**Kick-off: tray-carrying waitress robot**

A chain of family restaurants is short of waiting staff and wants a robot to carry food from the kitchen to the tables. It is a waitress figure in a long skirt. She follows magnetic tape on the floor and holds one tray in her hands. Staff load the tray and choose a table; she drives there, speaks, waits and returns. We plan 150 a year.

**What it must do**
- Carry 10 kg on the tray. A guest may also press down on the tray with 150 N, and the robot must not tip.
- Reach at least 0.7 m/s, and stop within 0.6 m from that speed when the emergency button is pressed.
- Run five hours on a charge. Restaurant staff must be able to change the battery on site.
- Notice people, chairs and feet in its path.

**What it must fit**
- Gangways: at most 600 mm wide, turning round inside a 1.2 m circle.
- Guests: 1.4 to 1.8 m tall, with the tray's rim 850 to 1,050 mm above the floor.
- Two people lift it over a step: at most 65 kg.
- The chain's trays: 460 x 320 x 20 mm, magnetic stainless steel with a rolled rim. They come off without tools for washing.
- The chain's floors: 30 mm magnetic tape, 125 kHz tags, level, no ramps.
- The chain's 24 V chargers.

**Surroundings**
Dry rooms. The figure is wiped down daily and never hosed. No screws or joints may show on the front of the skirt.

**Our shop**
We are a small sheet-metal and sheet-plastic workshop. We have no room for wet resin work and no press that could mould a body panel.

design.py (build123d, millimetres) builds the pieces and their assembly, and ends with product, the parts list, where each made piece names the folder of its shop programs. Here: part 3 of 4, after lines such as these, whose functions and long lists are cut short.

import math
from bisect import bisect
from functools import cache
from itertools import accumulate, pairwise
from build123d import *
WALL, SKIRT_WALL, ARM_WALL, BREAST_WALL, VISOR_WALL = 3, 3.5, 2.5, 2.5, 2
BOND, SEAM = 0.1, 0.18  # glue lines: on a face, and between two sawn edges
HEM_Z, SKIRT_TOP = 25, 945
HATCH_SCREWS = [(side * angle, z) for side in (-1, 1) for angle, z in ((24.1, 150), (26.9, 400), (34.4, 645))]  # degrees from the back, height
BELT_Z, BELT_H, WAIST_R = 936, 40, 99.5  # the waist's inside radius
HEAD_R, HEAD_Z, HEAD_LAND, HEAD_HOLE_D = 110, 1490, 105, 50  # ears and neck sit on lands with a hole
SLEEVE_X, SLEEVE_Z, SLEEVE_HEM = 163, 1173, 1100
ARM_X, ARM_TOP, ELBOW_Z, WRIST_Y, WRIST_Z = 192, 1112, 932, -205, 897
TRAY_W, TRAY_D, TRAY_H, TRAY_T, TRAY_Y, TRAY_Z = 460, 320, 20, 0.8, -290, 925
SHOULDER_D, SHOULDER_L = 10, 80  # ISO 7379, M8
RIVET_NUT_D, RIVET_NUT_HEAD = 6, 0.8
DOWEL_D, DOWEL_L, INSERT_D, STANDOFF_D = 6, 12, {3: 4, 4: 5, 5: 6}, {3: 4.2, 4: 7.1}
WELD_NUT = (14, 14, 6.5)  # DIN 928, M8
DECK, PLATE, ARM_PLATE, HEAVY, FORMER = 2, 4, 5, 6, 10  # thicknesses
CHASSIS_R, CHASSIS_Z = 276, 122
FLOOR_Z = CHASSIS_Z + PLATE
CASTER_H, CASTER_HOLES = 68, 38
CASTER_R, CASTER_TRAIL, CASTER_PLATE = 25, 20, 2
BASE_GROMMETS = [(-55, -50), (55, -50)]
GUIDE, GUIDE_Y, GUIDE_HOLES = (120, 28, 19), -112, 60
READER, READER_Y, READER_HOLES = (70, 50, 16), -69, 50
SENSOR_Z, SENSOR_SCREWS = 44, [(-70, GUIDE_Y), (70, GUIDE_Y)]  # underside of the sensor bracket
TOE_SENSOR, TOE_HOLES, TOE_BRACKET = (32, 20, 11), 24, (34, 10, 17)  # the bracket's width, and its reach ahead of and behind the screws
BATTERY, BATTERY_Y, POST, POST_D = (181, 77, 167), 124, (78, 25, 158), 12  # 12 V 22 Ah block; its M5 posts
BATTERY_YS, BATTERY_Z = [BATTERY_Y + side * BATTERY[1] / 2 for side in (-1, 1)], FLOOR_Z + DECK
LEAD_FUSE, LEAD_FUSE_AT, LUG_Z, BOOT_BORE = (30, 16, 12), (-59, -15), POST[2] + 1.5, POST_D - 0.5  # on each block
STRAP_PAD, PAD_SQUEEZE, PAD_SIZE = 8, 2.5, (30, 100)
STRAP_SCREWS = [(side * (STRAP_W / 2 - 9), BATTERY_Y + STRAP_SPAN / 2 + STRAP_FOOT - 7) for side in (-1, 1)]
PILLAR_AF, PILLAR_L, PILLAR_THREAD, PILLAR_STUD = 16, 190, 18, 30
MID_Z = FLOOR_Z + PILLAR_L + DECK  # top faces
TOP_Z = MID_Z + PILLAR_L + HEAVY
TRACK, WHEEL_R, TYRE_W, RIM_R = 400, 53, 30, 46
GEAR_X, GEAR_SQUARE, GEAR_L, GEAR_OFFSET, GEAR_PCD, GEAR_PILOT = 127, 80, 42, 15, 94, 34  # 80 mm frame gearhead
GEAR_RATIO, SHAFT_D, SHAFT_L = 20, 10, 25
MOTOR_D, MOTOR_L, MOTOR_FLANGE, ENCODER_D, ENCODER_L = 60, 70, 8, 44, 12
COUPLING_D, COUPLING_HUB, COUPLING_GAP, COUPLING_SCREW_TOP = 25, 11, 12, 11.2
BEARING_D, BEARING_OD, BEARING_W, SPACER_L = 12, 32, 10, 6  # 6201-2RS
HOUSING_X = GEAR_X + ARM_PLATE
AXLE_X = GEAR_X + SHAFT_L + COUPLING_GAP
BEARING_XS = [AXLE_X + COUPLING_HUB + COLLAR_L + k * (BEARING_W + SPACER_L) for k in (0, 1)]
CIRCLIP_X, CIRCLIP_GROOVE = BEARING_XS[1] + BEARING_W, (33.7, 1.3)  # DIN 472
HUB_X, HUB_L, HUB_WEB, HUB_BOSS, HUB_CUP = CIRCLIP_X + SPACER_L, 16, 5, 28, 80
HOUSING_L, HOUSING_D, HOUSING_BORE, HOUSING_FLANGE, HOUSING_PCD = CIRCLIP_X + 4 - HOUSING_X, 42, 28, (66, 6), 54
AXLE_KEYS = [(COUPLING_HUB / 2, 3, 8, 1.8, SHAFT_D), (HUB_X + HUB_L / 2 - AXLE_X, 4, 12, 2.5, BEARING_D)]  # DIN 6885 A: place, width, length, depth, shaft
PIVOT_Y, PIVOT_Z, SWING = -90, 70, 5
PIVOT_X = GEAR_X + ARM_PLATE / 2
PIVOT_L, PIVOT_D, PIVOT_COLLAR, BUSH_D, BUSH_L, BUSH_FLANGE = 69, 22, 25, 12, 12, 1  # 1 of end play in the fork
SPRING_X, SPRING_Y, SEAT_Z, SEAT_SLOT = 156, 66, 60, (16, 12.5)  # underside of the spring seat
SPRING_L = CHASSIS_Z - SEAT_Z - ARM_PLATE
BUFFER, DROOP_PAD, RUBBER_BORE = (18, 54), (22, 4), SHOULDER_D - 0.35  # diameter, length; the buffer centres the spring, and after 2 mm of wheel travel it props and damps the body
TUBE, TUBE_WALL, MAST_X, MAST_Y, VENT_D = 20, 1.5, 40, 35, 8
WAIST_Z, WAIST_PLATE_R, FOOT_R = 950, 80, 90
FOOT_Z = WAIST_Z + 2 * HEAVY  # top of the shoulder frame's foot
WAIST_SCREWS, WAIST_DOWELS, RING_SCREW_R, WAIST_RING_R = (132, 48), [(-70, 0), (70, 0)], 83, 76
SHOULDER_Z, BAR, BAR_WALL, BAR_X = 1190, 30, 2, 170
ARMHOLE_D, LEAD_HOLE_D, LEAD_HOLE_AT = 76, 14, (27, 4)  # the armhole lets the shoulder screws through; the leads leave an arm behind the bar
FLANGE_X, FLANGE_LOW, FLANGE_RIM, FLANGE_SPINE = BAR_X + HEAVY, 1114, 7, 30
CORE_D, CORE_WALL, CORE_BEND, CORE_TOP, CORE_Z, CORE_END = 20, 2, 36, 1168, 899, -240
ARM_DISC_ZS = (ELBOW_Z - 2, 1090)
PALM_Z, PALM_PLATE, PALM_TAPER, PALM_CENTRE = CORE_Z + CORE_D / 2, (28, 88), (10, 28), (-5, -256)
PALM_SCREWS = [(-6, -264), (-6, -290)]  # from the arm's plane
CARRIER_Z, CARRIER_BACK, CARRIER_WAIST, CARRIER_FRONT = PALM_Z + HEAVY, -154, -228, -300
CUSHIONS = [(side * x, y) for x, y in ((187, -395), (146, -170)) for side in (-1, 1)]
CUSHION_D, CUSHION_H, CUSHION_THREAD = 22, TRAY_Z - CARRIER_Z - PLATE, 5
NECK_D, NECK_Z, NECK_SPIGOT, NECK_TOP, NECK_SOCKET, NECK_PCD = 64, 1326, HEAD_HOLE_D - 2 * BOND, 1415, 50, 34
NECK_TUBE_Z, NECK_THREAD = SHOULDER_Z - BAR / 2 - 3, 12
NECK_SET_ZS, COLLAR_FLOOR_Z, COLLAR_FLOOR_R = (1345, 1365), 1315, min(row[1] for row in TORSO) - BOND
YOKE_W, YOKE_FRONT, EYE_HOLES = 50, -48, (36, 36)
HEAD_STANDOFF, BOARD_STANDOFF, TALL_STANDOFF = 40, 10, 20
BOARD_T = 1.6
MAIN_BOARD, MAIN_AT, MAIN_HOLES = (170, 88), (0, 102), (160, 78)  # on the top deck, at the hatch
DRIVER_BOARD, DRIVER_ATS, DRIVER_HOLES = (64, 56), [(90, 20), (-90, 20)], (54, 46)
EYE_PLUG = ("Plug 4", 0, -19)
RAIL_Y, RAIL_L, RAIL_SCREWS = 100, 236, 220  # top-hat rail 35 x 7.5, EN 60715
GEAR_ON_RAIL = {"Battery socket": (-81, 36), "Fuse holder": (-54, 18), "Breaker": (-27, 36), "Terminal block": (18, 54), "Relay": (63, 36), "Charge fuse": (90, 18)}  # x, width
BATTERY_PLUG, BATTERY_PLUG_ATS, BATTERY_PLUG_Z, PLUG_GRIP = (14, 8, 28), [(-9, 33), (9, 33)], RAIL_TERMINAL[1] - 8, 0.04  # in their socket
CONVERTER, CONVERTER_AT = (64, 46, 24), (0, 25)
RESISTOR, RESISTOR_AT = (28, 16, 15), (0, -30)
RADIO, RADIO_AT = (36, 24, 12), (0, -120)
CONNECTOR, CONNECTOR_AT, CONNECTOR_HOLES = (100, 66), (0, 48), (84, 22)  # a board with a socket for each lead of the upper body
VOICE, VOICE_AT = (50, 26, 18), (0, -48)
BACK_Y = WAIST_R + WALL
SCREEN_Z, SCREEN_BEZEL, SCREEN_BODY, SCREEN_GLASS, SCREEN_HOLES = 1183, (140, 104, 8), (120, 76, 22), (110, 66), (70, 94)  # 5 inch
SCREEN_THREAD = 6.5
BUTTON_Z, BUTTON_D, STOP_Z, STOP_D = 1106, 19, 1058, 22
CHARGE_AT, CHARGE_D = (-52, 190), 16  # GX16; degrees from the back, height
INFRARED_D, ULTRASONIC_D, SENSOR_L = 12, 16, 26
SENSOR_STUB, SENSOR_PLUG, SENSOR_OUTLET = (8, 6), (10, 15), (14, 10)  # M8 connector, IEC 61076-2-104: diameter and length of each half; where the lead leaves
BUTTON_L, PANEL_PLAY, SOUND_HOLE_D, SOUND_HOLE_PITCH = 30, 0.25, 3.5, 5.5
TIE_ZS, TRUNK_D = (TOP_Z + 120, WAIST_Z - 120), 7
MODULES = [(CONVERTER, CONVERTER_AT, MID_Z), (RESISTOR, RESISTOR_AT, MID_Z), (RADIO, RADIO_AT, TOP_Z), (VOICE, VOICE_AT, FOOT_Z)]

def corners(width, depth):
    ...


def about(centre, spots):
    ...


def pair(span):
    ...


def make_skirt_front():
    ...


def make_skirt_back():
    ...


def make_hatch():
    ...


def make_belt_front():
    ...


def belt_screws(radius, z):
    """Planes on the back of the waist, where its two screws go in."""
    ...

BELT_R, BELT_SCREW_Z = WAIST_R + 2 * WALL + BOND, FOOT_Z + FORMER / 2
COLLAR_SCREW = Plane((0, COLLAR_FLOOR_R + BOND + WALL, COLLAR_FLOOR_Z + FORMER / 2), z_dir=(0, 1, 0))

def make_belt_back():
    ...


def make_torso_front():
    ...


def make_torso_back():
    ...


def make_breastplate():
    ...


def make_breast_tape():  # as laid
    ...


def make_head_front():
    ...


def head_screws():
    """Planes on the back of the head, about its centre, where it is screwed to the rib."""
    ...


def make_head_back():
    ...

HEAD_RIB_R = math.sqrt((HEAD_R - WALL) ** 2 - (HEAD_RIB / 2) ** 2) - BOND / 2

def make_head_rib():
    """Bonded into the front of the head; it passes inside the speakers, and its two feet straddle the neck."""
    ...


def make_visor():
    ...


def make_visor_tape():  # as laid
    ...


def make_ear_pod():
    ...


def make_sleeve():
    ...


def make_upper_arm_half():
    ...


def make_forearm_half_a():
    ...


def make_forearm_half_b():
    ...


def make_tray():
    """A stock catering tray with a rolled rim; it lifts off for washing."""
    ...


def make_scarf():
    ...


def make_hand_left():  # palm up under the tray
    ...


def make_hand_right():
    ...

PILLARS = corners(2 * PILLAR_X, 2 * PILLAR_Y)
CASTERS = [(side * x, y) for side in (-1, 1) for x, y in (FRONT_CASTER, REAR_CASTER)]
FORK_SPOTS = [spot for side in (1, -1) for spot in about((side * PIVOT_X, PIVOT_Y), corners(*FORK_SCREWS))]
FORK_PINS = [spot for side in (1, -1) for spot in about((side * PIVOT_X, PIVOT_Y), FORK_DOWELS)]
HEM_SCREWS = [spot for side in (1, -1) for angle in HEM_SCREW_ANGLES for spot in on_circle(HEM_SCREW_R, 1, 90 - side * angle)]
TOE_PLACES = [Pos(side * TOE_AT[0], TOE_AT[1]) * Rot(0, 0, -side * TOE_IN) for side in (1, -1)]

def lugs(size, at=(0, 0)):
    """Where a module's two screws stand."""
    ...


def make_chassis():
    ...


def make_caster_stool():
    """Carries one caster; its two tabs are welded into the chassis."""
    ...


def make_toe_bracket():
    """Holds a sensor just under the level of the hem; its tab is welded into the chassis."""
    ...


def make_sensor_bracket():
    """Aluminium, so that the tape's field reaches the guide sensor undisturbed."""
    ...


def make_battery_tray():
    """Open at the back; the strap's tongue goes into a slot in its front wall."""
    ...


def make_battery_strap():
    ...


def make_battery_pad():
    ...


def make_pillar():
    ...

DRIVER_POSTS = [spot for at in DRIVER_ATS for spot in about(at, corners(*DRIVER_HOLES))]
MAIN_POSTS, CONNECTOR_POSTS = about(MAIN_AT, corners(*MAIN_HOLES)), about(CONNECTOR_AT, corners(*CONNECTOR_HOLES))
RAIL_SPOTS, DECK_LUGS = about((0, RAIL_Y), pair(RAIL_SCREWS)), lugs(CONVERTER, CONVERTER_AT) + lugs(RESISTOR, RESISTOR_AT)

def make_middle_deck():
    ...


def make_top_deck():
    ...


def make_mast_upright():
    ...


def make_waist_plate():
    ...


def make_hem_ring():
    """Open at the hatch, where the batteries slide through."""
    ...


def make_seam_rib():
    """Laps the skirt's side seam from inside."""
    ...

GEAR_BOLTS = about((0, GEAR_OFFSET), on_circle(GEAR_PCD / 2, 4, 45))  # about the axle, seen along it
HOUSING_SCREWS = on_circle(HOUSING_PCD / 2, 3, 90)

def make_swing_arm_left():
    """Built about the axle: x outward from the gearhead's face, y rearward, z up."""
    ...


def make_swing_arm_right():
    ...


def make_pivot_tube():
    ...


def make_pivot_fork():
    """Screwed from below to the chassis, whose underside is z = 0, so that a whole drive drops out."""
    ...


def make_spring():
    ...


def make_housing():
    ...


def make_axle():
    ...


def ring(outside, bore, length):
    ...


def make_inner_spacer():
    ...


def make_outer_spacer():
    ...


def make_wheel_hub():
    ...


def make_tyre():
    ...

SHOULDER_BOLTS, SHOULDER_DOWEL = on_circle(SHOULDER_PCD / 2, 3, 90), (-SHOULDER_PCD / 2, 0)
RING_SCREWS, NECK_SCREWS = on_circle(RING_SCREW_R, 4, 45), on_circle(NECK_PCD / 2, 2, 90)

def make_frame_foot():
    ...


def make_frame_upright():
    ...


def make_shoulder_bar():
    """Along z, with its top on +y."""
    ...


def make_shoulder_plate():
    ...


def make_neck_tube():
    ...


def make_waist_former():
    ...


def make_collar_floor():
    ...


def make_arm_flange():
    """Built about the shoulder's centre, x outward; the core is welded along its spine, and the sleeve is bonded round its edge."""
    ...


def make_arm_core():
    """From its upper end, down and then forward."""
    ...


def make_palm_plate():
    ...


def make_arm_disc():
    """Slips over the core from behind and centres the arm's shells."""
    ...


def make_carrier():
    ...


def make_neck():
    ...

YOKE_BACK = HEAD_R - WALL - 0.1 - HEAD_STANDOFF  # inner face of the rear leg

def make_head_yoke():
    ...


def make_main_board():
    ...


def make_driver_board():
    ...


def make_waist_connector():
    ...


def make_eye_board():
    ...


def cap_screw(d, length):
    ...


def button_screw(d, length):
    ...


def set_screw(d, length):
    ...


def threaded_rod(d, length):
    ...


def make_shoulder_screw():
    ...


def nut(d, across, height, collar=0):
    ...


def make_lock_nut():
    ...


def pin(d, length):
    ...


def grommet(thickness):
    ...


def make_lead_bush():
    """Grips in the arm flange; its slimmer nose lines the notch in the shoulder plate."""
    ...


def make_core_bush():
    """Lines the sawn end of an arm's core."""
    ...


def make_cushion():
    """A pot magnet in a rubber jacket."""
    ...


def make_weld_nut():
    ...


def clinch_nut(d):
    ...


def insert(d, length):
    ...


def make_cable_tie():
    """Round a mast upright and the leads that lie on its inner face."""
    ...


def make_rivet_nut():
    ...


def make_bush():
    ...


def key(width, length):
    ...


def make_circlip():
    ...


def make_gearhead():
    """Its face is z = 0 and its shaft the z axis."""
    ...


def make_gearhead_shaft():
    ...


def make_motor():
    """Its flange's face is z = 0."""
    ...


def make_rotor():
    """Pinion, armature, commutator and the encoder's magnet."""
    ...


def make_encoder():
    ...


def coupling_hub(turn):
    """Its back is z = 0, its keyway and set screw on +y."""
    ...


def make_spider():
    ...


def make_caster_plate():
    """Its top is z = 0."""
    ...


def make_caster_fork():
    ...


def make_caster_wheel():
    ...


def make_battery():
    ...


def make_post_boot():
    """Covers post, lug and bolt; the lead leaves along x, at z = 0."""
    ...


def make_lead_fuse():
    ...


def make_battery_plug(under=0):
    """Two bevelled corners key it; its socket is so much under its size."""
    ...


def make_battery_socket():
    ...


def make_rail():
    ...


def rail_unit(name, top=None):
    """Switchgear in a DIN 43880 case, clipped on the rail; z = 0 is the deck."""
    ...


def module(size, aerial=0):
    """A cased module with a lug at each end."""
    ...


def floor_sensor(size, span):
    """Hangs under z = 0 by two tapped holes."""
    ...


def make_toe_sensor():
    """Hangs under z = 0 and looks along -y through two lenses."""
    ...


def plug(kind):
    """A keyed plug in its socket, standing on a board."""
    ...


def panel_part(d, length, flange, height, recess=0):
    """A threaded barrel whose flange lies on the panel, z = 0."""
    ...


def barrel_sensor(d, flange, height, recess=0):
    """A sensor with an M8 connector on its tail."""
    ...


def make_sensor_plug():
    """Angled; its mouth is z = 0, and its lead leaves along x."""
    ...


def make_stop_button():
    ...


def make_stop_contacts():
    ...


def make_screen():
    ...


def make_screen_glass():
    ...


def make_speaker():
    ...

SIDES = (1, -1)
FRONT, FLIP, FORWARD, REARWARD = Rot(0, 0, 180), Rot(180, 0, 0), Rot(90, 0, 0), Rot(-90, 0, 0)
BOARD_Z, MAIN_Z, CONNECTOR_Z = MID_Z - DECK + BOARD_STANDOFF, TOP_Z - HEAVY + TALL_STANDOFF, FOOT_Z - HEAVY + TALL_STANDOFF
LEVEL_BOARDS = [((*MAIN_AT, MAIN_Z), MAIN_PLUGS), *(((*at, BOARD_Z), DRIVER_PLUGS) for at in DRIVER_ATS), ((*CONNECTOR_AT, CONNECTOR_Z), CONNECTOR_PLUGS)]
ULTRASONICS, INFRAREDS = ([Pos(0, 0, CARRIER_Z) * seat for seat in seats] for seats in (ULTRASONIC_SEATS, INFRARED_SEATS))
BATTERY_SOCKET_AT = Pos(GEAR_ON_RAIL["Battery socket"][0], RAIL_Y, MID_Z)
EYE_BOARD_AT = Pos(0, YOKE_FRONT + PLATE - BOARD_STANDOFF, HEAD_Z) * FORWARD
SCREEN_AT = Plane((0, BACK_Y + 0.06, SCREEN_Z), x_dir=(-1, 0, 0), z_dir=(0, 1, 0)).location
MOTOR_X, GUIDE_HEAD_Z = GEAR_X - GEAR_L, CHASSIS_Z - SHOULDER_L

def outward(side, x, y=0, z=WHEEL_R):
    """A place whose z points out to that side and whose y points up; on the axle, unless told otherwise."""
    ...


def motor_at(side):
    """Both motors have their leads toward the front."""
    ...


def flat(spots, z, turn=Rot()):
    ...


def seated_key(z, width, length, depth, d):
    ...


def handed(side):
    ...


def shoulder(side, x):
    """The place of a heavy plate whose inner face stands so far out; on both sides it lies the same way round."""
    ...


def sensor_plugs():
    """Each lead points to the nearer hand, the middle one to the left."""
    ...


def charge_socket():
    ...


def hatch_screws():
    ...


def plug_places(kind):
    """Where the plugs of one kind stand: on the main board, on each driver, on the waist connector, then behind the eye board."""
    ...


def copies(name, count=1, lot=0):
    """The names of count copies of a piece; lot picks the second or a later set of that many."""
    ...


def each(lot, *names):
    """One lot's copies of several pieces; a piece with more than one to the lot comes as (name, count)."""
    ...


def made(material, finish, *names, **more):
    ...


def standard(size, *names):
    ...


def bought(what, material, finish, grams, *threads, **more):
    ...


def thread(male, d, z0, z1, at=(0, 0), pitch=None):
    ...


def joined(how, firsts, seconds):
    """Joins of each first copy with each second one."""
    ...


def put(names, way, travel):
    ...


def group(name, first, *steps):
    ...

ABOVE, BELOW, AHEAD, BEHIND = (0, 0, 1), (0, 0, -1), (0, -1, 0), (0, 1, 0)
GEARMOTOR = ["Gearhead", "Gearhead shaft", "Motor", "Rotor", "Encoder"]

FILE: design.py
def drive_steps(lot, side, name):
    """One wheel drive, from its parts to its place under the chassis."""
    out, inward = (side, 0, 0), (-side, 0, 0)
    one = lambda piece, count=1: copies(piece, count, lot)
    bearings = [[one("Bearing inner ring", 2)[k], one("Bearing outer ring", 2)[k]] for k in (0, 1)]
    return [
        group(f"{name} axle", one("Axle"), put(one("Coupling key"), ABOVE, 20), put(one("Axle coupling hub"), inward, 30), put(one("Coupling screw", 2)[1], ABOVE, 15)),
        group(f"{name} bearing unit", one("Housing"), put(bearings[0], out, 45), put(f"@{name} axle", inward, 110), put(one("Outer spacer"), out, 50),
              put(one("Inner spacer", 2)[0], out, 50), put(bearings[1], out, 45), put(one("Circlip"), out, 30)),
        group(f"{name} wheel", one("Wheel hub"), put(one("Tyre"), out, 50)),
        group(f"{name} guide", one("Guide screw"), put(one("Droop pad"), ABOVE, 110)),
        group(f"{name} drive", f"Swing arm {name}-1", put(one("Pivot tube"), inward, 60), put(one("Pivot bush", 2)[0], out, 25), put(one("Pivot bush", 2)[1], inward, 25),
              put(each(lot, *GEARMOTOR), inward, 60), put(one("Gear bolt", 4), inward, 70), put(one("Motor coupling hub"), out, 35), put(one("Coupling screw", 2)[0], ABOVE, 15),
              put(one("Coupling spider"), out, 25), put(f"@{name} bearing unit", out, 60), put(one("Housing screw", 3), out, 25), put(one("Inner spacer", 2)[1], out, 35),
              put(one("Wheel key"), ABOVE, 20), put(f"@{name} wheel", out, 60), put(one("Wheel washer"), out, 15), put(one("Wheel screw"), out, 25),
              put(one("Pivot fork"), ABOVE, 70), put(one("Pivot screw"), out, 110), put(one("Pivot nut"), inward, 20),
              put(f"@{name} guide", BELOW, 120), put(one("Buffer"), ABOVE, 80), put(one("Spring"), ABOVE, 90)),
        # The buffer keeps the guide screw in the arm and the spring upright; the screw's thread catches before the spring is loaded
        put(f"@{name} drive", BELOW, 140), put(one("Fork screw", 4), BELOW, 120)]


def arm_steps(lot, side, name):
    """One arm: its leads are drawn through the bare core and its bushes, it is bonded up with its sleeve, and screwed on from inside the open back."""
    out, inward = (side, 0, 0), (-side, 0, 0)
    one = lambda piece, count=1: copies(piece, count, lot)
    top, *lower = one("Shoulder screw", 3)
    return [
        group(f"{name} arm", one("Arm core"), put(one("Arm flange"), inward, 30), put(one("Palm plate"), ABOVE, 30), put(one("Core bush", 2)[0], ABOVE, 12), put(one("Core bush", 2)[1], AHEAD, 70),
              put(one("Lead bush"), out, 40), put(one("Arm disc", 2), BEHIND, 60), put(f"Hand {name}-1", BELOW, 60),
              put(one("Forearm half a"), (1, 0, 0), 60), put(one("Forearm half b"), (-1, 0, 0), 60), put(one("Upper arm half", 2)[0], BEHIND, 60), put(one("Upper arm half", 2)[1], AHEAD, 60),
              put(one("Sleeve"), out, 100)),
        put(f"@{name} arm", out, 120), {"put": [top], "path": [[-40 * side, 0, 0], [0, 200, 0]]}, {"put": lower, "path": [[-40 * side, 0, 0], [0, 0, -25], [0, 200, 0]]}]


def sensor_steps():
    """Each sensor goes into the carrier from its face; nut and plug follow from behind."""
    sensors = copies("Ultrasonic sensor", 3) + copies("Infrared sensor", 2)
    nuts = copies("Panel nut M16", 4)[1:] + copies("Panel nut M12", 2)
    for sensor, panel_nut, lead_plug, place in zip(sensors, nuts, copies("Sensor plug", 5), ULTRASONICS + INFRAREDS):
        way = place.z_axis.direction
        yield put(sensor, way, 40)
        for name, travel in ((panel_nut, SENSOR_L + 3), (lead_plug, SENSOR_STUB[1] + 1)):
            yield {"put": [name], "path": [[round(-travel * v, 3) for v in way], [0, 60, -40]]}


def arm_joins(lot, name):
    one = lambda piece, count=1: copies(piece, count, lot)
    forearm = each(lot, "Forearm half a", "Forearm half b")
    return [
        *joined("weld", one("Arm core"), each(lot, "Arm flange", "Palm plate")), *joined("glue", one("Arm disc", 2), one("Arm core") + one("Upper arm half", 2)),
        *joined("glue", forearm, [one("Arm disc", 2)[0], f"Hand {name}-1"]), *joined("glue", [f"Hand {name}-1"], each(lot, "Arm core", "Palm plate")),
        *joined("glue", one("Sleeve"), one("Arm flange")),
        # the bushes grip by moulded ribs that are not drawn
        *joined("press", one("Lead bush"), one("Arm flange")), *joined("press", one("Core bush", 2), one("Arm core"))]


def drive_joins(lot, name):
    one = lambda piece, count=1: copies(piece, count, lot)
    return [
        *joined("weld", one("Pivot tube"), [f"Swing arm {name}-1"]), *joined("press", one("Pivot bush", 2), one("Pivot tube")), *joined("press", one("Bearing inner ring", 2), one("Axle")),
        *joined("overmould", one("Tyre"), one("Wheel hub")),  # on a blasted and primed rim
        *joined("press", each(lot, "Buffer", "Droop pad"), one("Guide screw"))]


def plug_copies(board):
    """The copies of the plugs on one board: 0 is the main board, 1 and 2 the drivers, 3 the waist connector, 4 the eye board."""
    kinds = [[plug[0] for plug in plugs] for plugs in (*(plugs.values() for _, plugs in LEVEL_BOARDS), [EYE_PLUG])]
    before = [kind for earlier in kinds[:board] for kind in earlier]
    return [f"{kind}-{(before + kinds[board][:k + 1]).count(kind)}" for k, kind in enumerate(kinds[board])]


if __name__ == "__main__":
    assembly = Compound(children=[
        Pos(0, 0, CHASSIS_Z) * make_chassis(),  # Chassis-1
        *[place * make_caster_stool() for place in flat(CASTERS, CASTER_H)],  # Caster stool
        *[place * Pos(0, 0, HEM_Z) * make_toe_bracket() for place in TOE_PLACES],  # Toe bracket
        *[place * Pos(0, 0, HEM_Z) * make_toe_sensor() for place in TOE_PLACES],  # Toe sensor
        *[place * spot * button_screw(3, 16) for place in TOE_PLACES for spot in flat(pair(TOE_HOLES), HEM_Z - TOE_SENSOR[2], FLIP)],  # Toe screw
        Pos(0, BATTERY_Y, FLOOR_Z) * make_battery_tray(),  # Battery tray-1
        *[place * make_pillar() for z in (FLOOR_Z, MID_Z) for place in flat(PILLARS, z)],  # Pillar
        *[place * cap_screw(8, 16) for place in flat(PILLARS, CHASSIS_Z, FLIP) + flat(PILLARS, TOP_Z)],  # Pillar screw
        *[place * threaded_rod(8, PILLAR_STUD) for place in flat(PILLARS, MID_Z + (PILLAR_STUD - DECK) / 2)],  # Pillar stud
        *[place * grommet(PLATE) for place in flat(BASE_GROMMETS, CHASSIS_Z)],  # Plate grommet
        *[Pos(0, 0, z - HEAVY) * grommet(HEAVY) for z in (TOP_Z, FOOT_Z)],  # Mast grommet
        *[place * make_caster_plate() for place in flat(CASTERS, CASTER_H)],  # Caster plate
        *[place * make_caster_fork() for place in flat(CASTERS, CASTER_H)],  # Caster fork
        *[Pos(x, y + CASTER_TRAIL, CASTER_R) * Rot(0, 90, 0) * make_caster_wheel() for x, y in CASTERS],  # Caster wheel
        *[place * cap_screw(5, 8) for at in CASTERS for place in flat(about(at, corners(CASTER_HOLES, CASTER_HOLES)), CASTER_H - CASTER_PLATE, FLIP)],  # Caster screw
        Pos(0, 0, SENSOR_Z) * make_sensor_bracket(),  # Sensor bracket-1
        *[place * cap_screw(4, 6) for place in flat(SENSOR_SCREWS, CHASSIS_Z - DECK, FLIP)],  # Bracket screw
        Pos(0, GUIDE_Y, SENSOR_Z) * floor_sensor(GUIDE, GUIDE_HOLES),  # Guide sensor-1
        Pos(0, READER_Y, SENSOR_Z) * floor_sensor(READER, READER_HOLES),  # Tag reader-1
        *[place * button_screw(3, 8) for place in flat(about((0, GUIDE_Y), pair(GUIDE_HOLES)) + about((0, READER_Y), pair(READER_HOLES)), SENSOR_Z + DECK)],  # Sensor screw

        Pos(GEAR_X, 0, WHEEL_R) * make_swing_arm_left(),  # Swing arm left-1
        Pos(-GEAR_X, 0, WHEEL_R) * make_swing_arm_right(),  # Swing arm right-1
        *[outward(side, PIVOT_X, PIVOT_Y, PIVOT_Z) * make_pivot_tube() for side in SIDES],  # Pivot tube
        *[outward(side, PIVOT_X, PIVOT_Y, PIVOT_Z) * end * Pos(0, 0, PIVOT_L / 2) * make_bush() for side in SIDES for end in (Rot(), FLIP)],  # Pivot bush
        *[Pos(side * PIVOT_X, PIVOT_Y, CHASSIS_Z) * make_pivot_fork() for side in SIDES],  # Pivot fork
        *[place * pin(DOWEL_D, DOWEL_L) for place in flat(FORK_PINS, FLOOR_Z - DOWEL_L)],  # Fork dowel
        *[place * cap_screw(4, 8) for place in flat(FORK_SPOTS, CHASSIS_Z - PLATE, FLIP)],  # Fork screw
        *[outward(side, PIVOT_X + SHOULDER_L / 2, PIVOT_Y, PIVOT_Z) * make_shoulder_screw() for side in SIDES],  # Pivot screw
        *[outward(side, PIVOT_X - SHOULDER_L / 2, PIVOT_Y, PIVOT_Z) * FLIP * make_lock_nut() for side in SIDES],  # Pivot nut
        *[Pos(side * SPRING_X, SPRING_Y, CHASSIS_Z - SPRING_L) * make_spring() for side in SIDES],  # Spring
        *[Pos(side * SPRING_X, SPRING_Y, GUIDE_HEAD_Z) * FLIP * make_shoulder_screw() for side in SIDES],  # Guide screw
        *[Pos(side * SPRING_X, SPRING_Y, FLOOR_Z) * make_weld_nut() for side in SIDES],  # Guide nut
        *[Pos(side * SPRING_X, SPRING_Y, CHASSIS_Z - BUFFER[1]) * ring(BUFFER[0], RUBBER_BORE, BUFFER[1]) for side in SIDES],  # Buffer
        *[Pos(side * SPRING_X, SPRING_Y, GUIDE_HEAD_Z) * ring(DROOP_PAD[0], RUBBER_BORE, DROOP_PAD[1]) for side in SIDES],  # Droop pad
        *[outward(side, GEAR_X) * make_gearhead() for side in SIDES],  # Gearhead
        *[outward(side, GEAR_X) * make_gearhead_shaft() for side in SIDES],  # Gearhead shaft
        *[motor_at(side) * make_motor() for side in SIDES],  # Motor
        *[motor_at(side) * make_rotor() for side in SIDES],  # Rotor
        *[motor_at(side) * Pos(0, 0, -MOTOR_L) * make_encoder() for side in SIDES],  # Encoder
        *[outward(side, MOTOR_X - MOTOR_FLANGE) * place * cap_screw(5, 55) for side in SIDES for place in flat(GEAR_BOLTS, 0, FLIP)],  # Gear bolt
        *[outward(side, GEAR_X + SHAFT_L - COUPLING_HUB) * coupling_hub(0) for side in SIDES],  # Motor coupling hub
        *[outward(side, GEAR_X + SHAFT_L) * Rot(0, 0, 45) * make_spider() for side in SIDES],  # Coupling spider
        *[outward(side, AXLE_X + COUPLING_HUB) * Rot(0, 180, 0) * coupling_hub(90) for side in SIDES],  # Axle coupling hub

        *[outward(side, x) * Pos(0, COUPLING_SCREW_TOP) * REARWARD * set_screw(4, 5) for side in SIDES for x in (GEAR_X + SHAFT_L - COUPLING_HUB / 2, AXLE_X + COUPLING_HUB / 2)],  # Coupling screw
        *[outward(side, HOUSING_X) * make_housing() for side in SIDES],  # Housing
        *[outward(side, HOUSING_X + HOUSING_FLANGE[1]) * place * cap_screw(4, 10) for side in SIDES for place in flat(HOUSING_SCREWS, 0)],  # Housing screw
        *[outward(side, x) * ring(18.4, BEARING_D, BEARING_W) for side in SIDES for x in BEARING_XS],  # Bearing inner ring
        *[outward(side, x) * ring(BEARING_OD, 18.6, BEARING_W) for side in SIDES for x in BEARING_XS],  # Bearing outer ring
        *[outward(side, x + BEARING_W) * make_inner_spacer() for side in SIDES for x in BEARING_XS],  # Inner spacer
        *[outward(side, BEARING_XS[0] + BEARING_W) * make_outer_spacer() for side in SIDES],  # Outer spacer
        *[outward(side, CIRCLIP_X + 0.05) * make_circlip() for side in SIDES],  # Circlip
        *[outward(side, AXLE_X) * make_axle() for side in SIDES],  # Axle
        *[outward(side, AXLE_X) * seated_key(*AXLE_KEYS[0]) * key(*AXLE_KEYS[0][1:3]) for side in SIDES],  # Coupling key
        *[outward(side, AXLE_X) * seated_key(*AXLE_KEYS[1]) * key(*AXLE_KEYS[1][1:3]) for side in SIDES],  # Wheel key
        *[outward(side, HUB_X) * Rot(0, 0, 90) * make_wheel_hub() for side in SIDES],  # Wheel hub
        *[outward(side, TRACK / 2) * Rot(0, 0, 90) * make_tyre() for side in SIDES],  # Tyre
        *[outward(side, HUB_X + HUB_L) * ring(20, 5.3, 1.5) for side in SIDES],  # Wheel washer
        *[outward(side, HUB_X + HUB_L + 1.5) * button_screw(5, 12) for side in SIDES],  # Wheel screw

        *[Pos(0, y, BATTERY_Z) * make_battery() for y in BATTERY_YS],  # Battery
        *[Pos(side * POST[0], y + POST[1], BATTERY_Z + LUG_Z) * handed(side) * make_post_boot() for y in BATTERY_YS for side in SIDES],  # Post boot
        *[Pos(0, y, BATTERY_Z) * Pos(*LEAD_FUSE_AT, BATTERY[2]) * make_lead_fuse() for y in BATTERY_YS],  # Lead fuse
        *[BATTERY_SOCKET_AT * place * make_battery_plug() for place in flat(BATTERY_PLUG_ATS, BATTERY_PLUG_Z)],  # Battery plug
        Pos(0, BATTERY_Y, BATTERY_Z + BATTERY[2] - PAD_SQUEEZE) * make_battery_pad(),  # Battery pad-1
        Pos(0, BATTERY_Y, FLOOR_Z) * make_battery_strap(),  # Battery strap-1
        *[place * cap_screw(4, 6) for place in flat(STRAP_SCREWS, FLOOR_Z + DECK)],  # Strap screw
        Pos(0, 0, MID_Z - DECK) * make_middle_deck(),  # Middle deck-1
        *[place * grommet(DECK) for place in flat(BASE_GROMMETS, MID_Z - DECK)],  # Deck grommet
        *[place * ring(STANDOFF_D[3], 3, BOARD_STANDOFF) for place in flat(DRIVER_POSTS, MID_Z - DECK)],  # Board standoff
        *[place * ring(STANDOFF_D[3], 3, TALL_STANDOFF) for place in flat(MAIN_POSTS, TOP_Z - HEAVY) + flat(CONNECTOR_POSTS, FOOT_Z - HEAVY)],  # Tall standoff
        Pos(*MAIN_AT, MAIN_Z) * make_main_board(),  # Main board-1
        *[place * make_driver_board() for place in flat(DRIVER_ATS, BOARD_Z)],  # Driver board
        *[place * button_screw(3, 6) for posts, z in ((DRIVER_POSTS, BOARD_Z), (MAIN_POSTS, MAIN_Z), (CONNECTOR_POSTS, CONNECTOR_Z)) for place in flat(posts, z + BOARD_T)],  # Board screw
        *[place * plug("Plug 2") for place in plug_places("Plug 2")],  # Plug 2
        *[place * plug("Plug 4") for place in plug_places("Plug 4")],  # Plug 4
        *[place * plug("Plug 5") for place in plug_places("Plug 5")],  # Plug 5
        *[place * plug("Plug 6") for place in plug_places("Plug 6")],  # Plug 6
        *[place * plug("Power plug") for place in plug_places("Power plug")],  # Power plug
        *[place * plug("Supply plug") for place in plug_places("Supply plug")],  # Supply plug
        *[place * plug("Motor plug") for place in plug_places("Motor plug")],  # Motor plug
        *[place * plug("Trunk plug") for place in plug_places("Trunk plug")],  # Trunk plug
        *[place * clinch_nut(4) for place in flat(RAIL_SPOTS, MID_Z - DECK, FLIP)],  # Rail nut
        *[place * clinch_nut(3) for place in flat(DECK_LUGS, MID_Z - DECK, FLIP)],  # Module nut
        Pos(0, RAIL_Y, MID_Z) * make_rail(),  # Rail-1
        *[place * button_screw(4, 6) for place in flat(RAIL_SPOTS, MID_Z + 1)],  # Rail screw
        BATTERY_SOCKET_AT * make_battery_socket(),  # Battery socket-1
        Pos(GEAR_ON_RAIL["Fuse holder"][0], RAIL_Y, MID_Z) * rail_unit("Fuse holder", (36, 8)),  # Fuse holder-1
        Pos(GEAR_ON_RAIL["Breaker"][0], RAIL_Y, MID_Z) * rail_unit("Breaker", (10, 10)),  # Breaker-1
        Pos(GEAR_ON_RAIL["Terminal block"][0], RAIL_Y, MID_Z) * rail_unit("Terminal block"),  # Terminal block-1
        Pos(GEAR_ON_RAIL["Relay"][0], RAIL_Y, MID_Z) * rail_unit("Relay", (28, 6)),  # Relay-1
        Pos(GEAR_ON_RAIL["Charge fuse"][0], RAIL_Y, MID_Z) * rail_unit("Charge fuse", (36, 8)),  # Charge fuse-1
        Pos(*CONVERTER_AT, MID_Z) * module(CONVERTER),  # Converter-1
        Pos(*RESISTOR_AT, MID_Z) * module(RESISTOR),  # Brake resistor-1
        Pos(0, 0, TOP_Z - HEAVY) * make_top_deck(),  # Top deck-1
        Pos(*RADIO_AT, TOP_Z) * module(RADIO, aerial=50),  # Radio-1
        *[place * make_mast_upright() for place in flat(corners(2 * MAST_X, 2 * MAST_Y), TOP_Z)],  # Mast upright
        Pos(0, 0, WAIST_Z) * make_waist_plate(),  # Waist plate-1
        *[place * pin(DOWEL_D, DOWEL_L) for place in flat(WAIST_DOWELS, WAIST_Z)],  # Waist dowel
        *[Pos(MAST_X, MAST_Y, z) * make_cable_tie() for z in TIE_ZS],  # Cable tie

        FRONT * make_skirt_front(),  # Skirt front-1
        Pos() * make_skirt_back(),  # Skirt back-1
        Pos(0, 0, FLOOR_Z) * make_hem_ring(),  # Hem ring-1
        *[place * insert(5, 8) for place in flat(HEM_SCREWS, FLOOR_Z, FLIP)],  # Hem insert
        *[place * cap_screw(5, 12) for place in flat(HEM_SCREWS, CHASSIS_Z, FLIP)],  # Hem screw
        *[handed(side) * Pos(0, FORMER / 2) * FORWARD * make_seam_rib() for side in SIDES],  # Seam rib
        *[place * make_rivet_nut() for place in hatch_screws()],  # Rivet nut
        Pos() * make_hatch(),  # Hatch-1
        *[place * Pos(0, 0, RIVET_NUT_HEAD + WALL + 0.14) * button_screw(4, 12) for place in hatch_screws()],  # Hatch screw
        charge_socket() * panel_part(CHARGE_D, SENSOR_L, 19, 6, recess=9),  # Charge socket-1
        *[place * barrel_sensor(INFRARED_D, 16, 3) for place in INFRAREDS],  # Infrared sensor
        *[place * barrel_sensor(ULTRASONIC_D, 21, 5, recess=2) for place in ULTRASONICS],  # Ultrasonic sensor
        *[place * make_sensor_plug() for place in sensor_plugs()],  # Sensor plug
        *[place * FLIP * Pos(0, 0, PLATE) * nut(INFRARED_D, 15, 3) for place in INFRAREDS],  # Panel nut M12
        *[place * FLIP * Pos(0, 0, grip) * nut(ULTRASONIC_D, 19, 3) for place, grip in zip([charge_socket(), *ULTRASONICS], [SKIRT_WALL + 0.2] + [PLATE] * 3)],  # Panel nut M16

        Pos(0, 0, FOOT_Z - HEAVY) * make_frame_foot(),  # Frame foot-1
        *[place * cap_screw(5, 12) for place in flat(corners(*WAIST_SCREWS), FOOT_Z)],  # Waist screw
        *[place * make_frame_upright() for place in flat(pair(2 * MAST_X), FOOT_Z)],  # Frame upright
        outward(1, -BAR_X, 0, SHOULDER_Z) * make_shoulder_bar(),  # Shoulder bar-1
        *[shoulder(side, BAR_X) * Plane.YZ.location * make_shoulder_plate() for side in SIDES],  # Shoulder plate
        *[outward(side, BAR_X, SHOULDER_DOWEL[0], SHOULDER_Z) * pin(DOWEL_D, DOWEL_L) for side in SIDES],  # Shoulder dowel
        Pos(0, 0, NECK_TUBE_Z) * make_neck_tube(),  # Neck tube-1
        Pos(*CONNECTOR_AT, CONNECTOR_Z) * make_waist_connector(),  # Waist connector-1
        Pos(*VOICE_AT, FOOT_Z) * module(VOICE),  # Voice module-1
        *[place * button_screw(3, 6) for size, at, z in MODULES for place in flat(lugs(size, at), z + 2)],  # Module screw
        *[Pos(0, 0, FOOT_Z) * handed(side) * make_waist_former() for side in SIDES],  # Waist former
        *[place * ring(9, 4.3, 0.8) for place in flat(RING_SCREWS, FOOT_Z + FORMER)],  # Former washer
        *[place * cap_screw(4, 16) for place in flat(RING_SCREWS, FOOT_Z + FORMER + 0.8)],  # Former screw
        Pos(0, 0, COLLAR_FLOOR_Z) * make_collar_floor(),  # Collar floor-1
        FRONT * make_torso_front(),  # Torso front-1
        Pos() * make_torso_back(),  # Torso back-1
        FRONT * make_breast_tape(),  # Breast tape-1
        FRONT * make_breastplate(),  # Breastplate-1
        Pos(0, 0, BELT_Z) * FRONT * make_belt_front(),  # Belt front-1
        Pos(0, 0, BELT_Z) * make_belt_back(),  # Belt back-1
        *[plane.location * insert(4, 8) for plane in (*belt_screws(WAIST_R - 1.5 * BOND, BELT_SCREW_Z), COLLAR_SCREW.offset(-WALL - 1.5 * BOND))],  # Back insert
        *[plane.location * button_screw(4, 14) for plane in belt_screws(BELT_R, BELT_SCREW_Z)],  # Belt screw
        COLLAR_SCREW.location * button_screw(4, 10),  # Collar screw-1
        SCREEN_AT * make_screen(),  # Screen-1
        SCREEN_AT * Pos(0, 0, SCREEN_BEZEL[2] - 2) * make_screen_glass(),  # Screen glass-1
        *[SCREEN_AT * place * button_screw(3, 8) for place in flat(corners(*SCREEN_HOLES), -WALL - 0.08, FLIP)],  # Screen screw
        Pos(0, BACK_Y, BUTTON_Z) * REARWARD * panel_part(BUTTON_D, BUTTON_L, 22, 2, recess=0.5),  # Power button-1
        Pos(0, WAIST_R, BUTTON_Z) * FORWARD * nut(BUTTON_D, 22, 3),  # Button nut-1
        Pos(0, BACK_Y, STOP_Z) * REARWARD * make_stop_button(),  # Stop button-1
        Pos(0, WAIST_R, STOP_Z) * REARWARD * make_stop_contacts(),  # Stop contacts-1

        *[shoulder(side, FLANGE_X) * make_arm_flange() for side in SIDES],  # Arm flange
        *[outward(side, BAR_X, 0, SHOULDER_Z) * place * cap_screw(6, 12) for side in SIDES for place in flat(SHOULDER_BOLTS, 0, FLIP)],  # Shoulder screw
        *[outward(side, FLANGE_X + HEAVY, LEAD_HOLE_AT[0], SHOULDER_Z + LEAD_HOLE_AT[1]) * make_lead_bush() for side in SIDES],  # Lead bush
        *[Pos(side * ARM_X, 0, CORE_TOP) * make_arm_core() for side in SIDES],  # Arm core
        *[Pos(side * ARM_X) * end * make_core_bush() for side in SIDES for end in (Pos(0, 0, CORE_TOP), Pos(0, CORE_END, CORE_Z) * FORWARD)],  # Core bush
        *[Pos(side * (ARM_X + PALM_CENTRE[0]), PALM_CENTRE[1], PALM_Z + HEAVY / 2) * Rot(0, 90 - 90 * side, 0) * Pos(0, 0, -HEAVY / 2) * make_palm_plate() for side in SIDES],  # Palm plate
        *[Pos(side * ARM_X, 0, z) * make_arm_disc() for side in SIDES for z in ARM_DISC_ZS],  # Arm disc
        *[Pos(side * ARM_X) * handed(half) * make_upper_arm_half() for side in SIDES for half in SIDES],  # Upper arm half
        *[Pos(side * ARM_X) * make_forearm_half_a() for side in SIDES],  # Forearm half a
        *[Pos(side * ARM_X) * make_forearm_half_b() for side in SIDES],  # Forearm half b
        Pos(ARM_X, WRIST_Y, WRIST_Z) * make_hand_left(),  # Hand left-1
        Pos(-ARM_X, WRIST_Y, WRIST_Z) * make_hand_right(),  # Hand right-1
        *[handed(side) * Pos(SLEEVE_X, 0, SLEEVE_Z) * make_sleeve() for side in SIDES],  # Sleeve
        Pos(0, 0, CARRIER_Z) * make_carrier(),  # Carrier-1
        *[Pos(side * (ARM_X + x), y, CARRIER_Z + PLATE) * button_screw(5, 10) for side in SIDES for x, y in PALM_SCREWS],  # Carrier screw
        *[place * make_cushion() for place in flat(CUSHIONS, CARRIER_Z + PLATE)],  # Cushion
        *[place * button_screw(4, 8) for place in flat(CUSHIONS, CARRIER_Z, FLIP)],  # Cushion screw
        Pos(0, TRAY_Y, TRAY_Z) * make_tray(),  # Tray-1

        Pos(0, 0, NECK_Z) * make_neck(),  # Neck-1
        *[Pos(0, -CORE_D / 2 - 20, z) * FORWARD * set_screw(6, 20) for z in NECK_SET_ZS],  # Neck screw
        Pos(0, 0, NECK_TOP) * make_head_yoke(),  # Head yoke-1
        *[place * cap_screw(4, 12) for place in flat(NECK_SCREWS, NECK_TOP + PLATE)],  # Yoke screw
        *[EYE_BOARD_AT * place * ring(STANDOFF_D[3], 3, BOARD_STANDOFF) for place in flat(corners(*EYE_HOLES), -BOARD_STANDOFF)],  # Eye standoff
        EYE_BOARD_AT * make_eye_board(),  # Eye board-1
        *[EYE_BOARD_AT * place * button_screw(3, 6) for place in flat(corners(*EYE_HOLES), BOARD_T)],  # Eye screw
        Pos(0, YOKE_BACK, HEAD_Z) * REARWARD * ring(STANDOFF_D[4], 4, HEAD_STANDOFF),  # Head standoff-1
        Pos(0, HEAD_R, HEAD_Z) * REARWARD * button_screw(4, 10),  # Head screw-1
        Pos(0, 0, HEAD_Z) * make_head_back(),  # Head back-1
        Pos(0, 0, HEAD_Z) * FRONT * make_head_front(),  # Head front-1
        Pos(0, 0, HEAD_Z) * make_head_rib(),  # Head rib-1
        *[Pos(0, 0, HEAD_Z) * plane.offset(HEAD_RIB_R - HEAD_R).location * insert(3, 6) for plane in head_screws()],  # Rib insert
        *[Pos(0, 0, HEAD_Z) * plane.offset(0.05).location * button_screw(3, 10) for plane in head_screws()],  # Rib screw
        Pos(0, 0, HEAD_Z) * FRONT * make_visor_tape(),  # Visor tape-1
        Pos(0, 0, HEAD_Z) * FRONT * make_visor(),  # Visor-1
        *[outward(side, HEAD_LAND + BOND, 0, HEAD_Z) * make_speaker() for side in SIDES],  # Speaker
        *[outward(side, HEAD_LAND + SEAM, 0, HEAD_Z) * make_ear_pod() for side in SIDES],  # Ear pod
        Pos() * make_scarf(),  # Scarf-1
    ])

    WHITE, RED, BLACK, STEEL = "#f4f4f2 paint", "#c01424 paint", "black plastic", "mild steel S235"
    GEARED = "DC gear motor 24 V 25 W 3000 rpm with 20:1 spur gearbox, 80 mm frame, and Hall encoder"
    CASTER, COUPLING, SCREEN = "swivel castor 50 mm, 40 kg, top plate 50 x 50", "jaw coupling D25 L34, keyed bores 10", "5 inch TTL serial touch screen 12 V 2.5 W in a bezel with brass inserts"
    STUB_THREAD = thread(True, SENSOR_STUB[0], -SENSOR_L, -SENSOR_L - SENSOR_STUB[1], pitch=1)
    DRIVES = [(0, 1, "left"), (1, -1, "right")]
    BOARDS = ["Main board-1", "Driver board-1", "Driver board-2", "Waist connector-1", "Eye board-1"]
    SKIRT_HALVES, DECK_NUTS = ["Skirt front-1", "Skirt back-1"], copies("Rail nut", 2) + copies("Module nut", 4)

    product = {
        "name": "Restaurant delivery robot",
        "yearly": 150,
        "pieces": {
            **made("ABS", WHITE, "Skirt front", "Skirt back", "Hatch", "Head front", "Head back", "Ear pod", "Upper arm half", "Forearm half a", "Forearm half b"),
            **made("ABS", WHITE, "Torso front", "Torso back", inside=RED),  # only the collar is painted inside
            **made("PETG", WHITE, "Hand left", "Hand right"),
            **made("ABS", RED, "Breastplate", "Sleeve", "Belt front", "Belt back", "Collar floor"),
            **made("ABS", "white plastic", "Hem ring", "Seam rib", "Waist former", "Arm disc", "Head rib"),
            **made("acrylic", BLACK, "Visor"),
            **made(STEEL, "dark grey paint", "Chassis", "Caster stool", "Toe bracket", "Battery tray", "Battery strap", "Middle deck", "Top deck", "Mast upright", "Waist plate", "Swing arm left", "Swing arm right",
                   "Pivot tube", "Pivot fork", "Frame foot", "Frame upright", "Shoulder bar", "Shoulder plate", "Neck tube", "Arm flange"),
            **made("structural steel S355", "dark grey paint", "Arm core", "Palm plate"),  # under 200 MPa with 150 N on a corner of the loaded tray
            **made("free-cutting steel 11SMnPb30", "zinc steel", "Pillar", "Inner spacer", "Outer spacer"),
            **made("steel C45", "blackened steel", "Axle"),
            **made("spring steel", "zinc steel", "Spring"),
            **made("aluminium 6061-T6", "aluminium", "Housing", "Wheel hub"),
            **made("aluminium 6061-T6", WHITE, "Neck"),
            **made("aluminium 5052-H32", "aluminium", "Sensor bracket", "Carrier", "Head yoke"),
            **made("TPU", "#d9822b plastic", "Tyre"),
            **made("foam", "black rubber", "Battery pad"),
            **made("FR4", "green plastic", "Main board", "Driver board", "Waist connector", "Eye board"),
            **standard("ISO4762 M8x16", "Pillar screw"), **standard("ROD M8x30", "Pillar stud"), **standard("ISO7040 M8", "Pivot nut"),
            **standard("ISO4762 M6x12", "Shoulder screw"), **standard("ISO4026 M6x20", "Neck screw"), **standard("ISO2338 6x12", "Waist dowel", "Shoulder dowel", "Fork dowel"),
            **standard("ISO4762 M5x8", "Caster screw"), **standard("ISO4762 M5x12", "Hem screw", "Waist screw"), **standard("ISO4762 M5x55", "Gear bolt"),
            **standard("ISO7380 M5x10", "Carrier screw"), **standard("ISO7380 M5x12", "Wheel screw"), **standard("INSERT M5x8", "Hem insert"), **standard("ISO7380 M4x8", "Cushion screw"),
            **standard("ISO4762 M4x6", "Bracket screw", "Strap screw"), **standard("ISO4762 M4x8", "Fork screw"), **standard("ISO4762 M4x10", "Housing screw"), **standard("ISO4762 M4x12", "Yoke screw"),
            **standard("ISO4762 M4x16", "Former screw"), **standard("ISO7089 M4", "Former washer"), **standard("ISO4026 M4x5", "Coupling screw"),
            **standard("ISO7380 M4x6", "Rail screw"), **standard("ISO7380 M4x10", "Head screw", "Collar screw"), **standard("ISO7380 M4x12", "Hatch screw"), **standard("ISO7380 M4x14", "Belt screw"),
            **standard("STANDOFF M4x40", "Head standoff"), **standard("CLINCH M4", "Rail nut"), **standard("INSERT M4x8", "Back insert"),
            **standard("ISO7380 M3x6", "Board screw", "Eye screw", "Module screw"), **standard("ISO7380 M3x8", "Sensor screw", "Screen screw"), **standard("ISO7380 M3x10", "Rib screw"),
            **standard("STANDOFF M3x10", "Board standoff", "Eye standoff"), **standard("CLINCH M3", "Module nut"), **standard("INSERT M3x6", "Rib insert"),
            **standard("ISO7380 M3x16", "Toe screw"), **standard("STANDOFF M3x20", "Tall standoff"), **standard("BEARING 6201", "Bearing inner ring", "Bearing outer ring"),
            **{name: bought("shoulder screw ISO 7379 10 x 80, M8", "steel", "blackened steel", 63, thread(True, 8, -SHOULDER_L, -SHOULDER_L - 13)) for name in ("Pivot screw", "Guide screw")},
            "Guide nut": bought("square weld nut DIN 928 M8", "steel", "steel", 7, thread(False, 8, 0, WELD_NUT[2])),
            "Pivot bush": bought("flanged plain bush 10 x 12 x 12, PTFE-lined bronze", "bronze", "bronze", 4),
            "Buffer": bought("hollow rubber spring 18 x 10 x 54, 70 Shore A", "rubber", "black rubber", 11),
            "Droop pad": bought("rubber washer 22 x 10 x 4", "rubber", "black rubber", 1.5),
            "Circlip": bought("circlip DIN 472 32 x 1.2", "spring steel", "blackened steel", 2.2, flexible=True),
            "Coupling key": bought("parallel key DIN 6885 A 3 x 3 x 8", "steel", "steel", 0.5),
            "Wheel key": bought("parallel key DIN 6885 A 4 x 4 x 12", "steel", "steel", 1.4),
            "Wheel washer": bought("penny washer 5.3 x 20 x 1.5", "steel", "zinc steel", 3.4),
            "Gearhead": bought(GEARED, "aluminium", "grey paint", 640),
            "Gearhead shaft": bought(GEARED, "steel", "steel", 55),
            "Motor": bought(GEARED, "steel", "black paint", 620),
            "Rotor": bought(GEARED, "steel", "copper", 280),
            "Encoder": bought(GEARED, "ABS", BLACK, 20),
            **{f"{end} coupling hub": bought(f"{end.lower()} hub of a {COUPLING}", "aluminium", "aluminium", 16, {**thread(False, 4, 0, 0), "from": [0, COUPLING_D / 2, COUPLING_HUB / 2], "to": [0, 6.4, COUPLING_HUB / 2]}) for end in ("Motor", "Axle")},
            "Coupling spider": bought(f"spider of a {COUPLING}", "TPU", "red plastic", 3),
            "Caster plate": bought(CASTER, "steel", "zinc steel", 55),
            "Caster fork": bought(CASTER, "steel", "zinc steel", 50),
            "Caster wheel": bought(CASTER, "TPU", "grey rubber", 40),
            "Plate grommet": bought("rubber grommet, hole 24, bore 20, groove 4", "rubber", "black rubber", 2.5),
            "Mast grommet": bought("rubber grommet, hole 24, bore 20, groove 6", "rubber", "black rubber", 3),
            "Deck grommet": bought("rubber grommet, hole 24, bore 20, groove 2", "rubber", "black rubber", 2),
            "Lead bush": bought("push-in cable bush 14 x 11 x 12", "PA6", BLACK, 0.9),
            "Core bush": bought("push-in cable bush 16 x 13 x 8", "PA6", BLACK, 0.8),
            "Breast tape": bought("double-sided acrylic foam tape 12 x 1.1, 900 long", "foam", "grey rubber", 9),
            "Visor tape": bought("double-sided acrylic foam tape 6 x 1.1, 520 long", "foam", "black rubber", 3),
            "Cable tie": bought("cable tie 4.8 x 160", "PA6", BLACK, 0.7),
            "Cushion": bought("rubber-coated pot magnet 22 x 6 with M4 thread, 20 N on thin sheet", "steel", "black rubber", 9, thread(False, 4, 0, CUSHION_THREAD)),
            "Tray": bought("catering tray 460 x 320 x 20 with rolled rim, magnetic stainless sheet 0.8", "stainless steel 430", "stainless steel", 1080),
            "Rivet nut": bought("blind rivet nut M4, flat head", "aluminium", "aluminium", 0.6, thread(False, 4, -SKIRT_WALL, -10)),
            "Battery": bought("sealed lead-acid battery 12 V 22 Ah, 181 x 77 x 167", "ABS", BLACK, 6300),
            "Post boot": bought("insulating boot for an M5 ring lug", "rubber", "black rubber", 2),
            "Lead fuse": bought("self-adhesive in-line holder with blade fuse 20 A", "PA6", BLACK, 8),
            "Battery plug": bought("keyed two-pole plug 32 A with shrouded contacts", "PA6", "yellow plastic", 6),
            "Battery socket": bought("rail block with two keyed two-pole sockets 32 A, bridged in series", "PA6", "grey plastic", 70),
            "Rail": bought("top-hat rail EN 60715 35 x 7.5, 236 long", "steel", "zinc steel", 78),
            "Fuse holder": bought("rail fuse holder with fuse 10 x 38, 15 A", "PA6", "light grey plastic", 65),
            "Charge fuse": bought("rail fuse holder with fuse 10 x 38, 5 A, and through link", "PA6", "light grey plastic", 70),
            "Breaker": bought("two-pole DC circuit breaker 10 A, main switch", "PA6", "light grey plastic", 210),
            "Terminal block": bought("two-pole rail distribution block 40 A", "PA6", "grey plastic", 110),
            "Relay": bought("rail power relay with changeover contacts, coil 12 V 0.9 W, contacts 16 A 30 V DC", "PA6", "blue plastic", 120),
            "Converter": bought("DC-DC converter 24 V to 12 V 2 A, short-circuit proof, with remote input and under-voltage cut-out", "aluminium", "aluminium", 110),
            "Brake resistor": bought("aluminium-housed resistor 2.7 ohm 25 W, 125 W for 5 s", "aluminium", "aluminium", 14),
            "Radio": bought("2.4 GHz serial radio 5 V 0.3 W with aerial", "ABS", BLACK, 25),
            "Voice module": bought("voice module 12 V with microphone and 2 x 3 W amplifier, TTL control and busy lines", "ABS", BLACK, 30),
            "Guide sensor": bought("magnetic tape guide sensor 12 V 0.6 W, 8 points, outputs 0 to 5 V", "aluminium", "black paint", 110, *(thread(False, 3, 0, -7, spot) for spot in pair(GUIDE_HOLES))),
            "Tag reader": bought("RFID tag reader 125 kHz 12 V 0.6 W, TTL Wiegand output", "ABS", BLACK, 60, *(thread(False, 3, 0, -7, spot) for spot in pair(READER_HOLES))),
            "Toe sensor": bought("miniature infrared time-of-flight sensor, 0.03 to 1 m, 2 degree beam, 12 V 0.3 W, NPN open collector", "ABS", BLACK, 15),
            "Infrared sensor": bought("infrared proximity sensor M12, 12 V 0.2 W, NPN open collector", "ABS", BLACK, 12, thread(True, INFRARED_D, 0, -SENSOR_L, pitch=1), STUB_THREAD),
            "Ultrasonic sensor": bought("ultrasonic range sensor M16, 0.15 to 4 m, 60 degree beam, 12 V 0.3 W, TTL trigger and echo", "ABS", BLACK, 20, thread(True, ULTRASONIC_D, 0, -SENSOR_L, pitch=1), STUB_THREAD),
            "Sensor plug": bought("keyed angled sensor plug M8 with coupling nut, 4 poles, moulded on its lead", "PA6", BLACK, 4, thread(False, SENSOR_STUB[0], 0, -SENSOR_STUB[1], pitch=1)),
            "Charge socket": bought("panel socket GX16, 3 female poles, 5 A", "zinc", "chrome", 14, thread(True, CHARGE_D, 0, -SENSOR_L, pitch=1)),
            "Panel nut M12": bought("panel nut M12 x 1", "brass", "chrome", 2, thread(False, INFRARED_D, 0, 3, pitch=1)),
            "Panel nut M16": bought("panel nut M16 x 1", "brass", "chrome", 3, thread(False, ULTRASONIC_D, 0, 3, pitch=1)),
            "Power button": bought("latching push switch 19 mm with 12 V lit ring", "stainless steel 304", "stainless steel", 22, thread(True, BUTTON_D, 0, -12, pitch=1)),
            "Button nut": bought("panel nut M19 x 1", "brass", "chrome", 3.5, thread(False, BUTTON_D, 0, 3, pitch=1)),
            "Stop button": bought("emergency stop mushroom head 40, latching, 22 mm", "PA6", "red plastic", 25, thread(True, STOP_D, 0, -WALL - 14, pitch=1)),
            "Stop contacts": bought("contact block with two normally closed contacts 6 A and mounting collar", "PA6", "yellow plastic", 30, thread(False, STOP_D, 0, -14, pitch=1)),
            "Screen": bought(SCREEN, "ABS", "grey plastic", 190, *(thread(False, 3, 0, SCREEN_THREAD, spot) for spot in corners(*SCREEN_HOLES))),
            "Screen glass": bought(SCREEN, "glass", BLACK, 22),
            "Speaker": bought("loudspeaker 57 mm, 8 ohm 3 W", "steel", BLACK, 35),
            **{f"Plug {ways}": bought(f"keyed header and plug JST XH, {ways} ways, 3 A", "PA6", "white plastic", 0.2 * ways) for ways in (2, 4, 5, 6)},
            "Power plug": bought("keyed header and plug JST VH, 2 ways, 10 A", "PA6", "white plastic", 1.2),
            "Supply plug": bought("keyed header and plug JST VH, 3 ways, 10 A", "PA6", "white plastic", 1.8),
            "Motor plug": bought("keyed header and plug JST VH, 4 ways, 10 A", "PA6", "white plastic", 2.4),
            "Trunk plug": bought("keyed box header and plug, 2 x 10 ways, 3 A", "PBT-GF30", BLACK, 5),
            "Scarf": bought("polyester neck scarf, knotted", "fabric", "#3c3cb4 fabric", 30),
        },
        "bodies": {
            "frame": ["Chassis-1"],
            **{f"{name} arm": [f"Swing arm {name}-1", *each(lot, "Pivot tube", ("Pivot bush", 2), "Gearhead", "Motor", "Encoder", ("Gear bolt", 4), "Housing", ("Housing screw", 3),
                                                            ("Bearing outer ring", 2), "Outer spacer", "Circlip")] for lot, _, name in DRIVES},
            **{f"{name} wheel": each(lot, "Axle", "Gearhead shaft", "Motor coupling hub", "Coupling spider", "Axle coupling hub", ("Coupling screw", 2), "Coupling key", "Wheel key",
                                     ("Bearing inner ring", 2), ("Inner spacer", 2), "Wheel hub", "Tyre", "Wheel washer", "Wheel screw") for lot, _, name in DRIVES},
            **{f"{name} rotor": each(lot, "Rotor") for lot, _, name in DRIVES},
            **{f"caster fork {k + 1}": each(k, "Caster fork") for k in range(4)},
            **{f"caster wheel {k + 1}": each(k, "Caster wheel") for k in range(4)},
        },
        "joins": [
            *joined("weld", ["Chassis-1"], [*copies("Caster stool", 4), *copies("Toe bracket", 2), "Battery tray-1", *copies("Guide nut", 2)]), *joined("weld", copies("Mast upright", 4), ["Top deck-1", "Waist plate-1"]),
            *joined("weld", copies("Frame upright", 2), ["Frame foot-1"]), *joined("weld", ["Shoulder bar-1"], [*copies("Frame upright", 2), *copies("Shoulder plate", 2), "Neck tube-1"]),
            *joined("magnet", ["Tray-1"], copies("Cushion", 4)), *joined("press", copies("Fork dowel", 4), ["Chassis-1"]), *joined("press", copies("Battery plug", 2), ["Battery socket-1"]),
            *(join for k in (0, 1) for join in joined("press", copies("Post boot", 2, k), each(k, "Battery")) + joined("glue", each(k, "Lead fuse"), each(k, "Battery"))),
            *joined("press", copies("Waist dowel", 2), ["Waist plate-1"]), *(join for k in (0, 1) for join in joined("press", each(k, "Shoulder dowel"), each(k, "Shoulder plate"))),
            # Standoffs and nuts are clinched, and the brass inserts are melted in; their knurls are not drawn
            *joined("press", [*copies("Board standoff", 8), *DECK_NUTS], ["Middle deck-1"]), *joined("press", [*copies("Eye standoff", 4), "Head standoff-1"], ["Head yoke-1"]),
            *joined("press", copies("Tall standoff", 4), ["Top deck-1"]), *joined("press", copies("Tall standoff", 4, 1), ["Frame foot-1"]),
            *joined("press", copies("Hem insert", 6), ["Hem ring-1"]), *joined("press", copies("Rib insert", 4), ["Head rib-1"]),
            *joined("press", copies("Back insert", 2), ["Waist former-1"]), ["Back insert-3", "Collar floor-1", "press"],
            *joined("crimp", copies("Rivet nut", len(HATCH_SCREWS)), ["Skirt back-1"]),  # drawn before they are pulled up
            *joined("snap", [f"{name}-1" for name in GEAR_ON_RAIL], ["Rail-1"]), ["Battery pad-1", "Battery strap-1", "glue"], *joined("tie", copies("Cable tie", 2), ["Mast upright-4"]),
            *(join for k, board in enumerate(BOARDS) for join in joined("solder", plug_copies(k), [board])),  # only the header is soldered; it is drawn as one with its plug
            *joined("glue", SKIRT_HALVES, ["Hem ring-1", *copies("Seam rib", 2)]), [*SKIRT_HALVES, "glue"],
            *joined("glue", ["Torso front-1"], ["Waist former-2", "Collar floor-1", "Belt front-1", "Breast tape-1"]), ["Breastplate-1", "Breast tape-1", "glue"],
            ["Collar floor-1", "Neck tube-1", "glue"], ["Belt back-1", "Torso back-1", "glue"],
            *joined("glue", ["Head front-1"], ["Head rib-1", "Visor tape-1", *each(0, ("Speaker", 2), ("Ear pod", 2))]), ["Visor-1", "Visor tape-1", "glue"],
            *(join for lot, _, name in DRIVES for join in drive_joins(lot, name) + arm_joins(lot, name)),
        ],

        "joints": [
            *(joint for _, side, name in DRIVES for joint in (
                {"name": f"{name} swing", "type": "hinge", "on": "frame", "moves": f"{name} arm", "at": [side * PIVOT_X, PIVOT_Y, PIVOT_Z], "axis": [1, 0, 0], "range": [-SWING, SWING]},
                {"name": f"{name} wheel", "type": "hinge", "on": f"{name} arm", "moves": f"{name} wheel", "at": [side * TRACK / 2, 0, WHEEL_R], "axis": [1, 0, 0]},
                {"name": f"{name} rotor", "type": "hinge", "on": f"{name} arm", "moves": f"{name} rotor", "at": [side * MOTOR_X, 0, WHEEL_R + GEAR_OFFSET], "axis": [1, 0, 0]})),
            *(joint for k, (x, y) in enumerate(CASTERS, 1) for joint in (
                {"name": f"caster swivel {k}", "type": "hinge", "on": "frame", "moves": f"caster fork {k}", "at": [x, y, CASTER_H - 7], "axis": [0, 0, 1]},
                {"name": f"caster wheel {k}", "type": "hinge", "on": f"caster fork {k}", "moves": f"caster wheel {k}", "at": [x, y + CASTER_TRAIL, CASTER_R], "axis": [1, 0, 0]})),
        ],
        "stops": [{"joint": f"{name} swing", "at": at, "between": [f"Swing arm {name}-1", *each(lot, pad)]} for lot, _, name in DRIVES for at, pad in ((SWING, "Buffer"), (-SWING, "Droop pad"))],
        "bends": [[*each(lot, "Buffer"), f"Swing arm {name}-1"] for lot, _, name in DRIVES],
        "springs": [{"copy": f"Spring-{lot + 1}", "from": ["frame", [side * SPRING_X, SPRING_Y, CHASSIS_Z]], "to": [f"{name} arm", [side * SPRING_X, SPRING_Y, CHASSIS_Z - SPRING_L]]} for lot, side, name in DRIVES],
        "couples": [{"follows": f"{name} rotor", "drive": f"{name} wheel", "ratio": GEAR_RATIO, "between": each(lot, "Rotor", "Gearhead shaft"), "unit": True} for lot, _, name in DRIVES],
        "drives": [{"joint": f"{name} wheel", "by": each(lot, "Motor", "Rotor"), "rated": 1.47, "peak": 2.8, "speed": 900, "brake": False} for lot, _, name in DRIVES],
        "rolls": {"along": [0, -1, 0], "wheels": [*([f"{name} wheel", f"Tyre-{lot + 1}"] for lot, _, name in DRIVES), *([f"caster wheel {k}", f"Caster wheel-{k}"] for k in range(1, 5))]},
        "tools": [{"on": "Tray-1", "at": [0, TRAY_Y, TRAY_Z + TRAY_T], "payload_kg": 10}],
        "carries": [{"on": ["Tray-1"], "newtons": 98}],
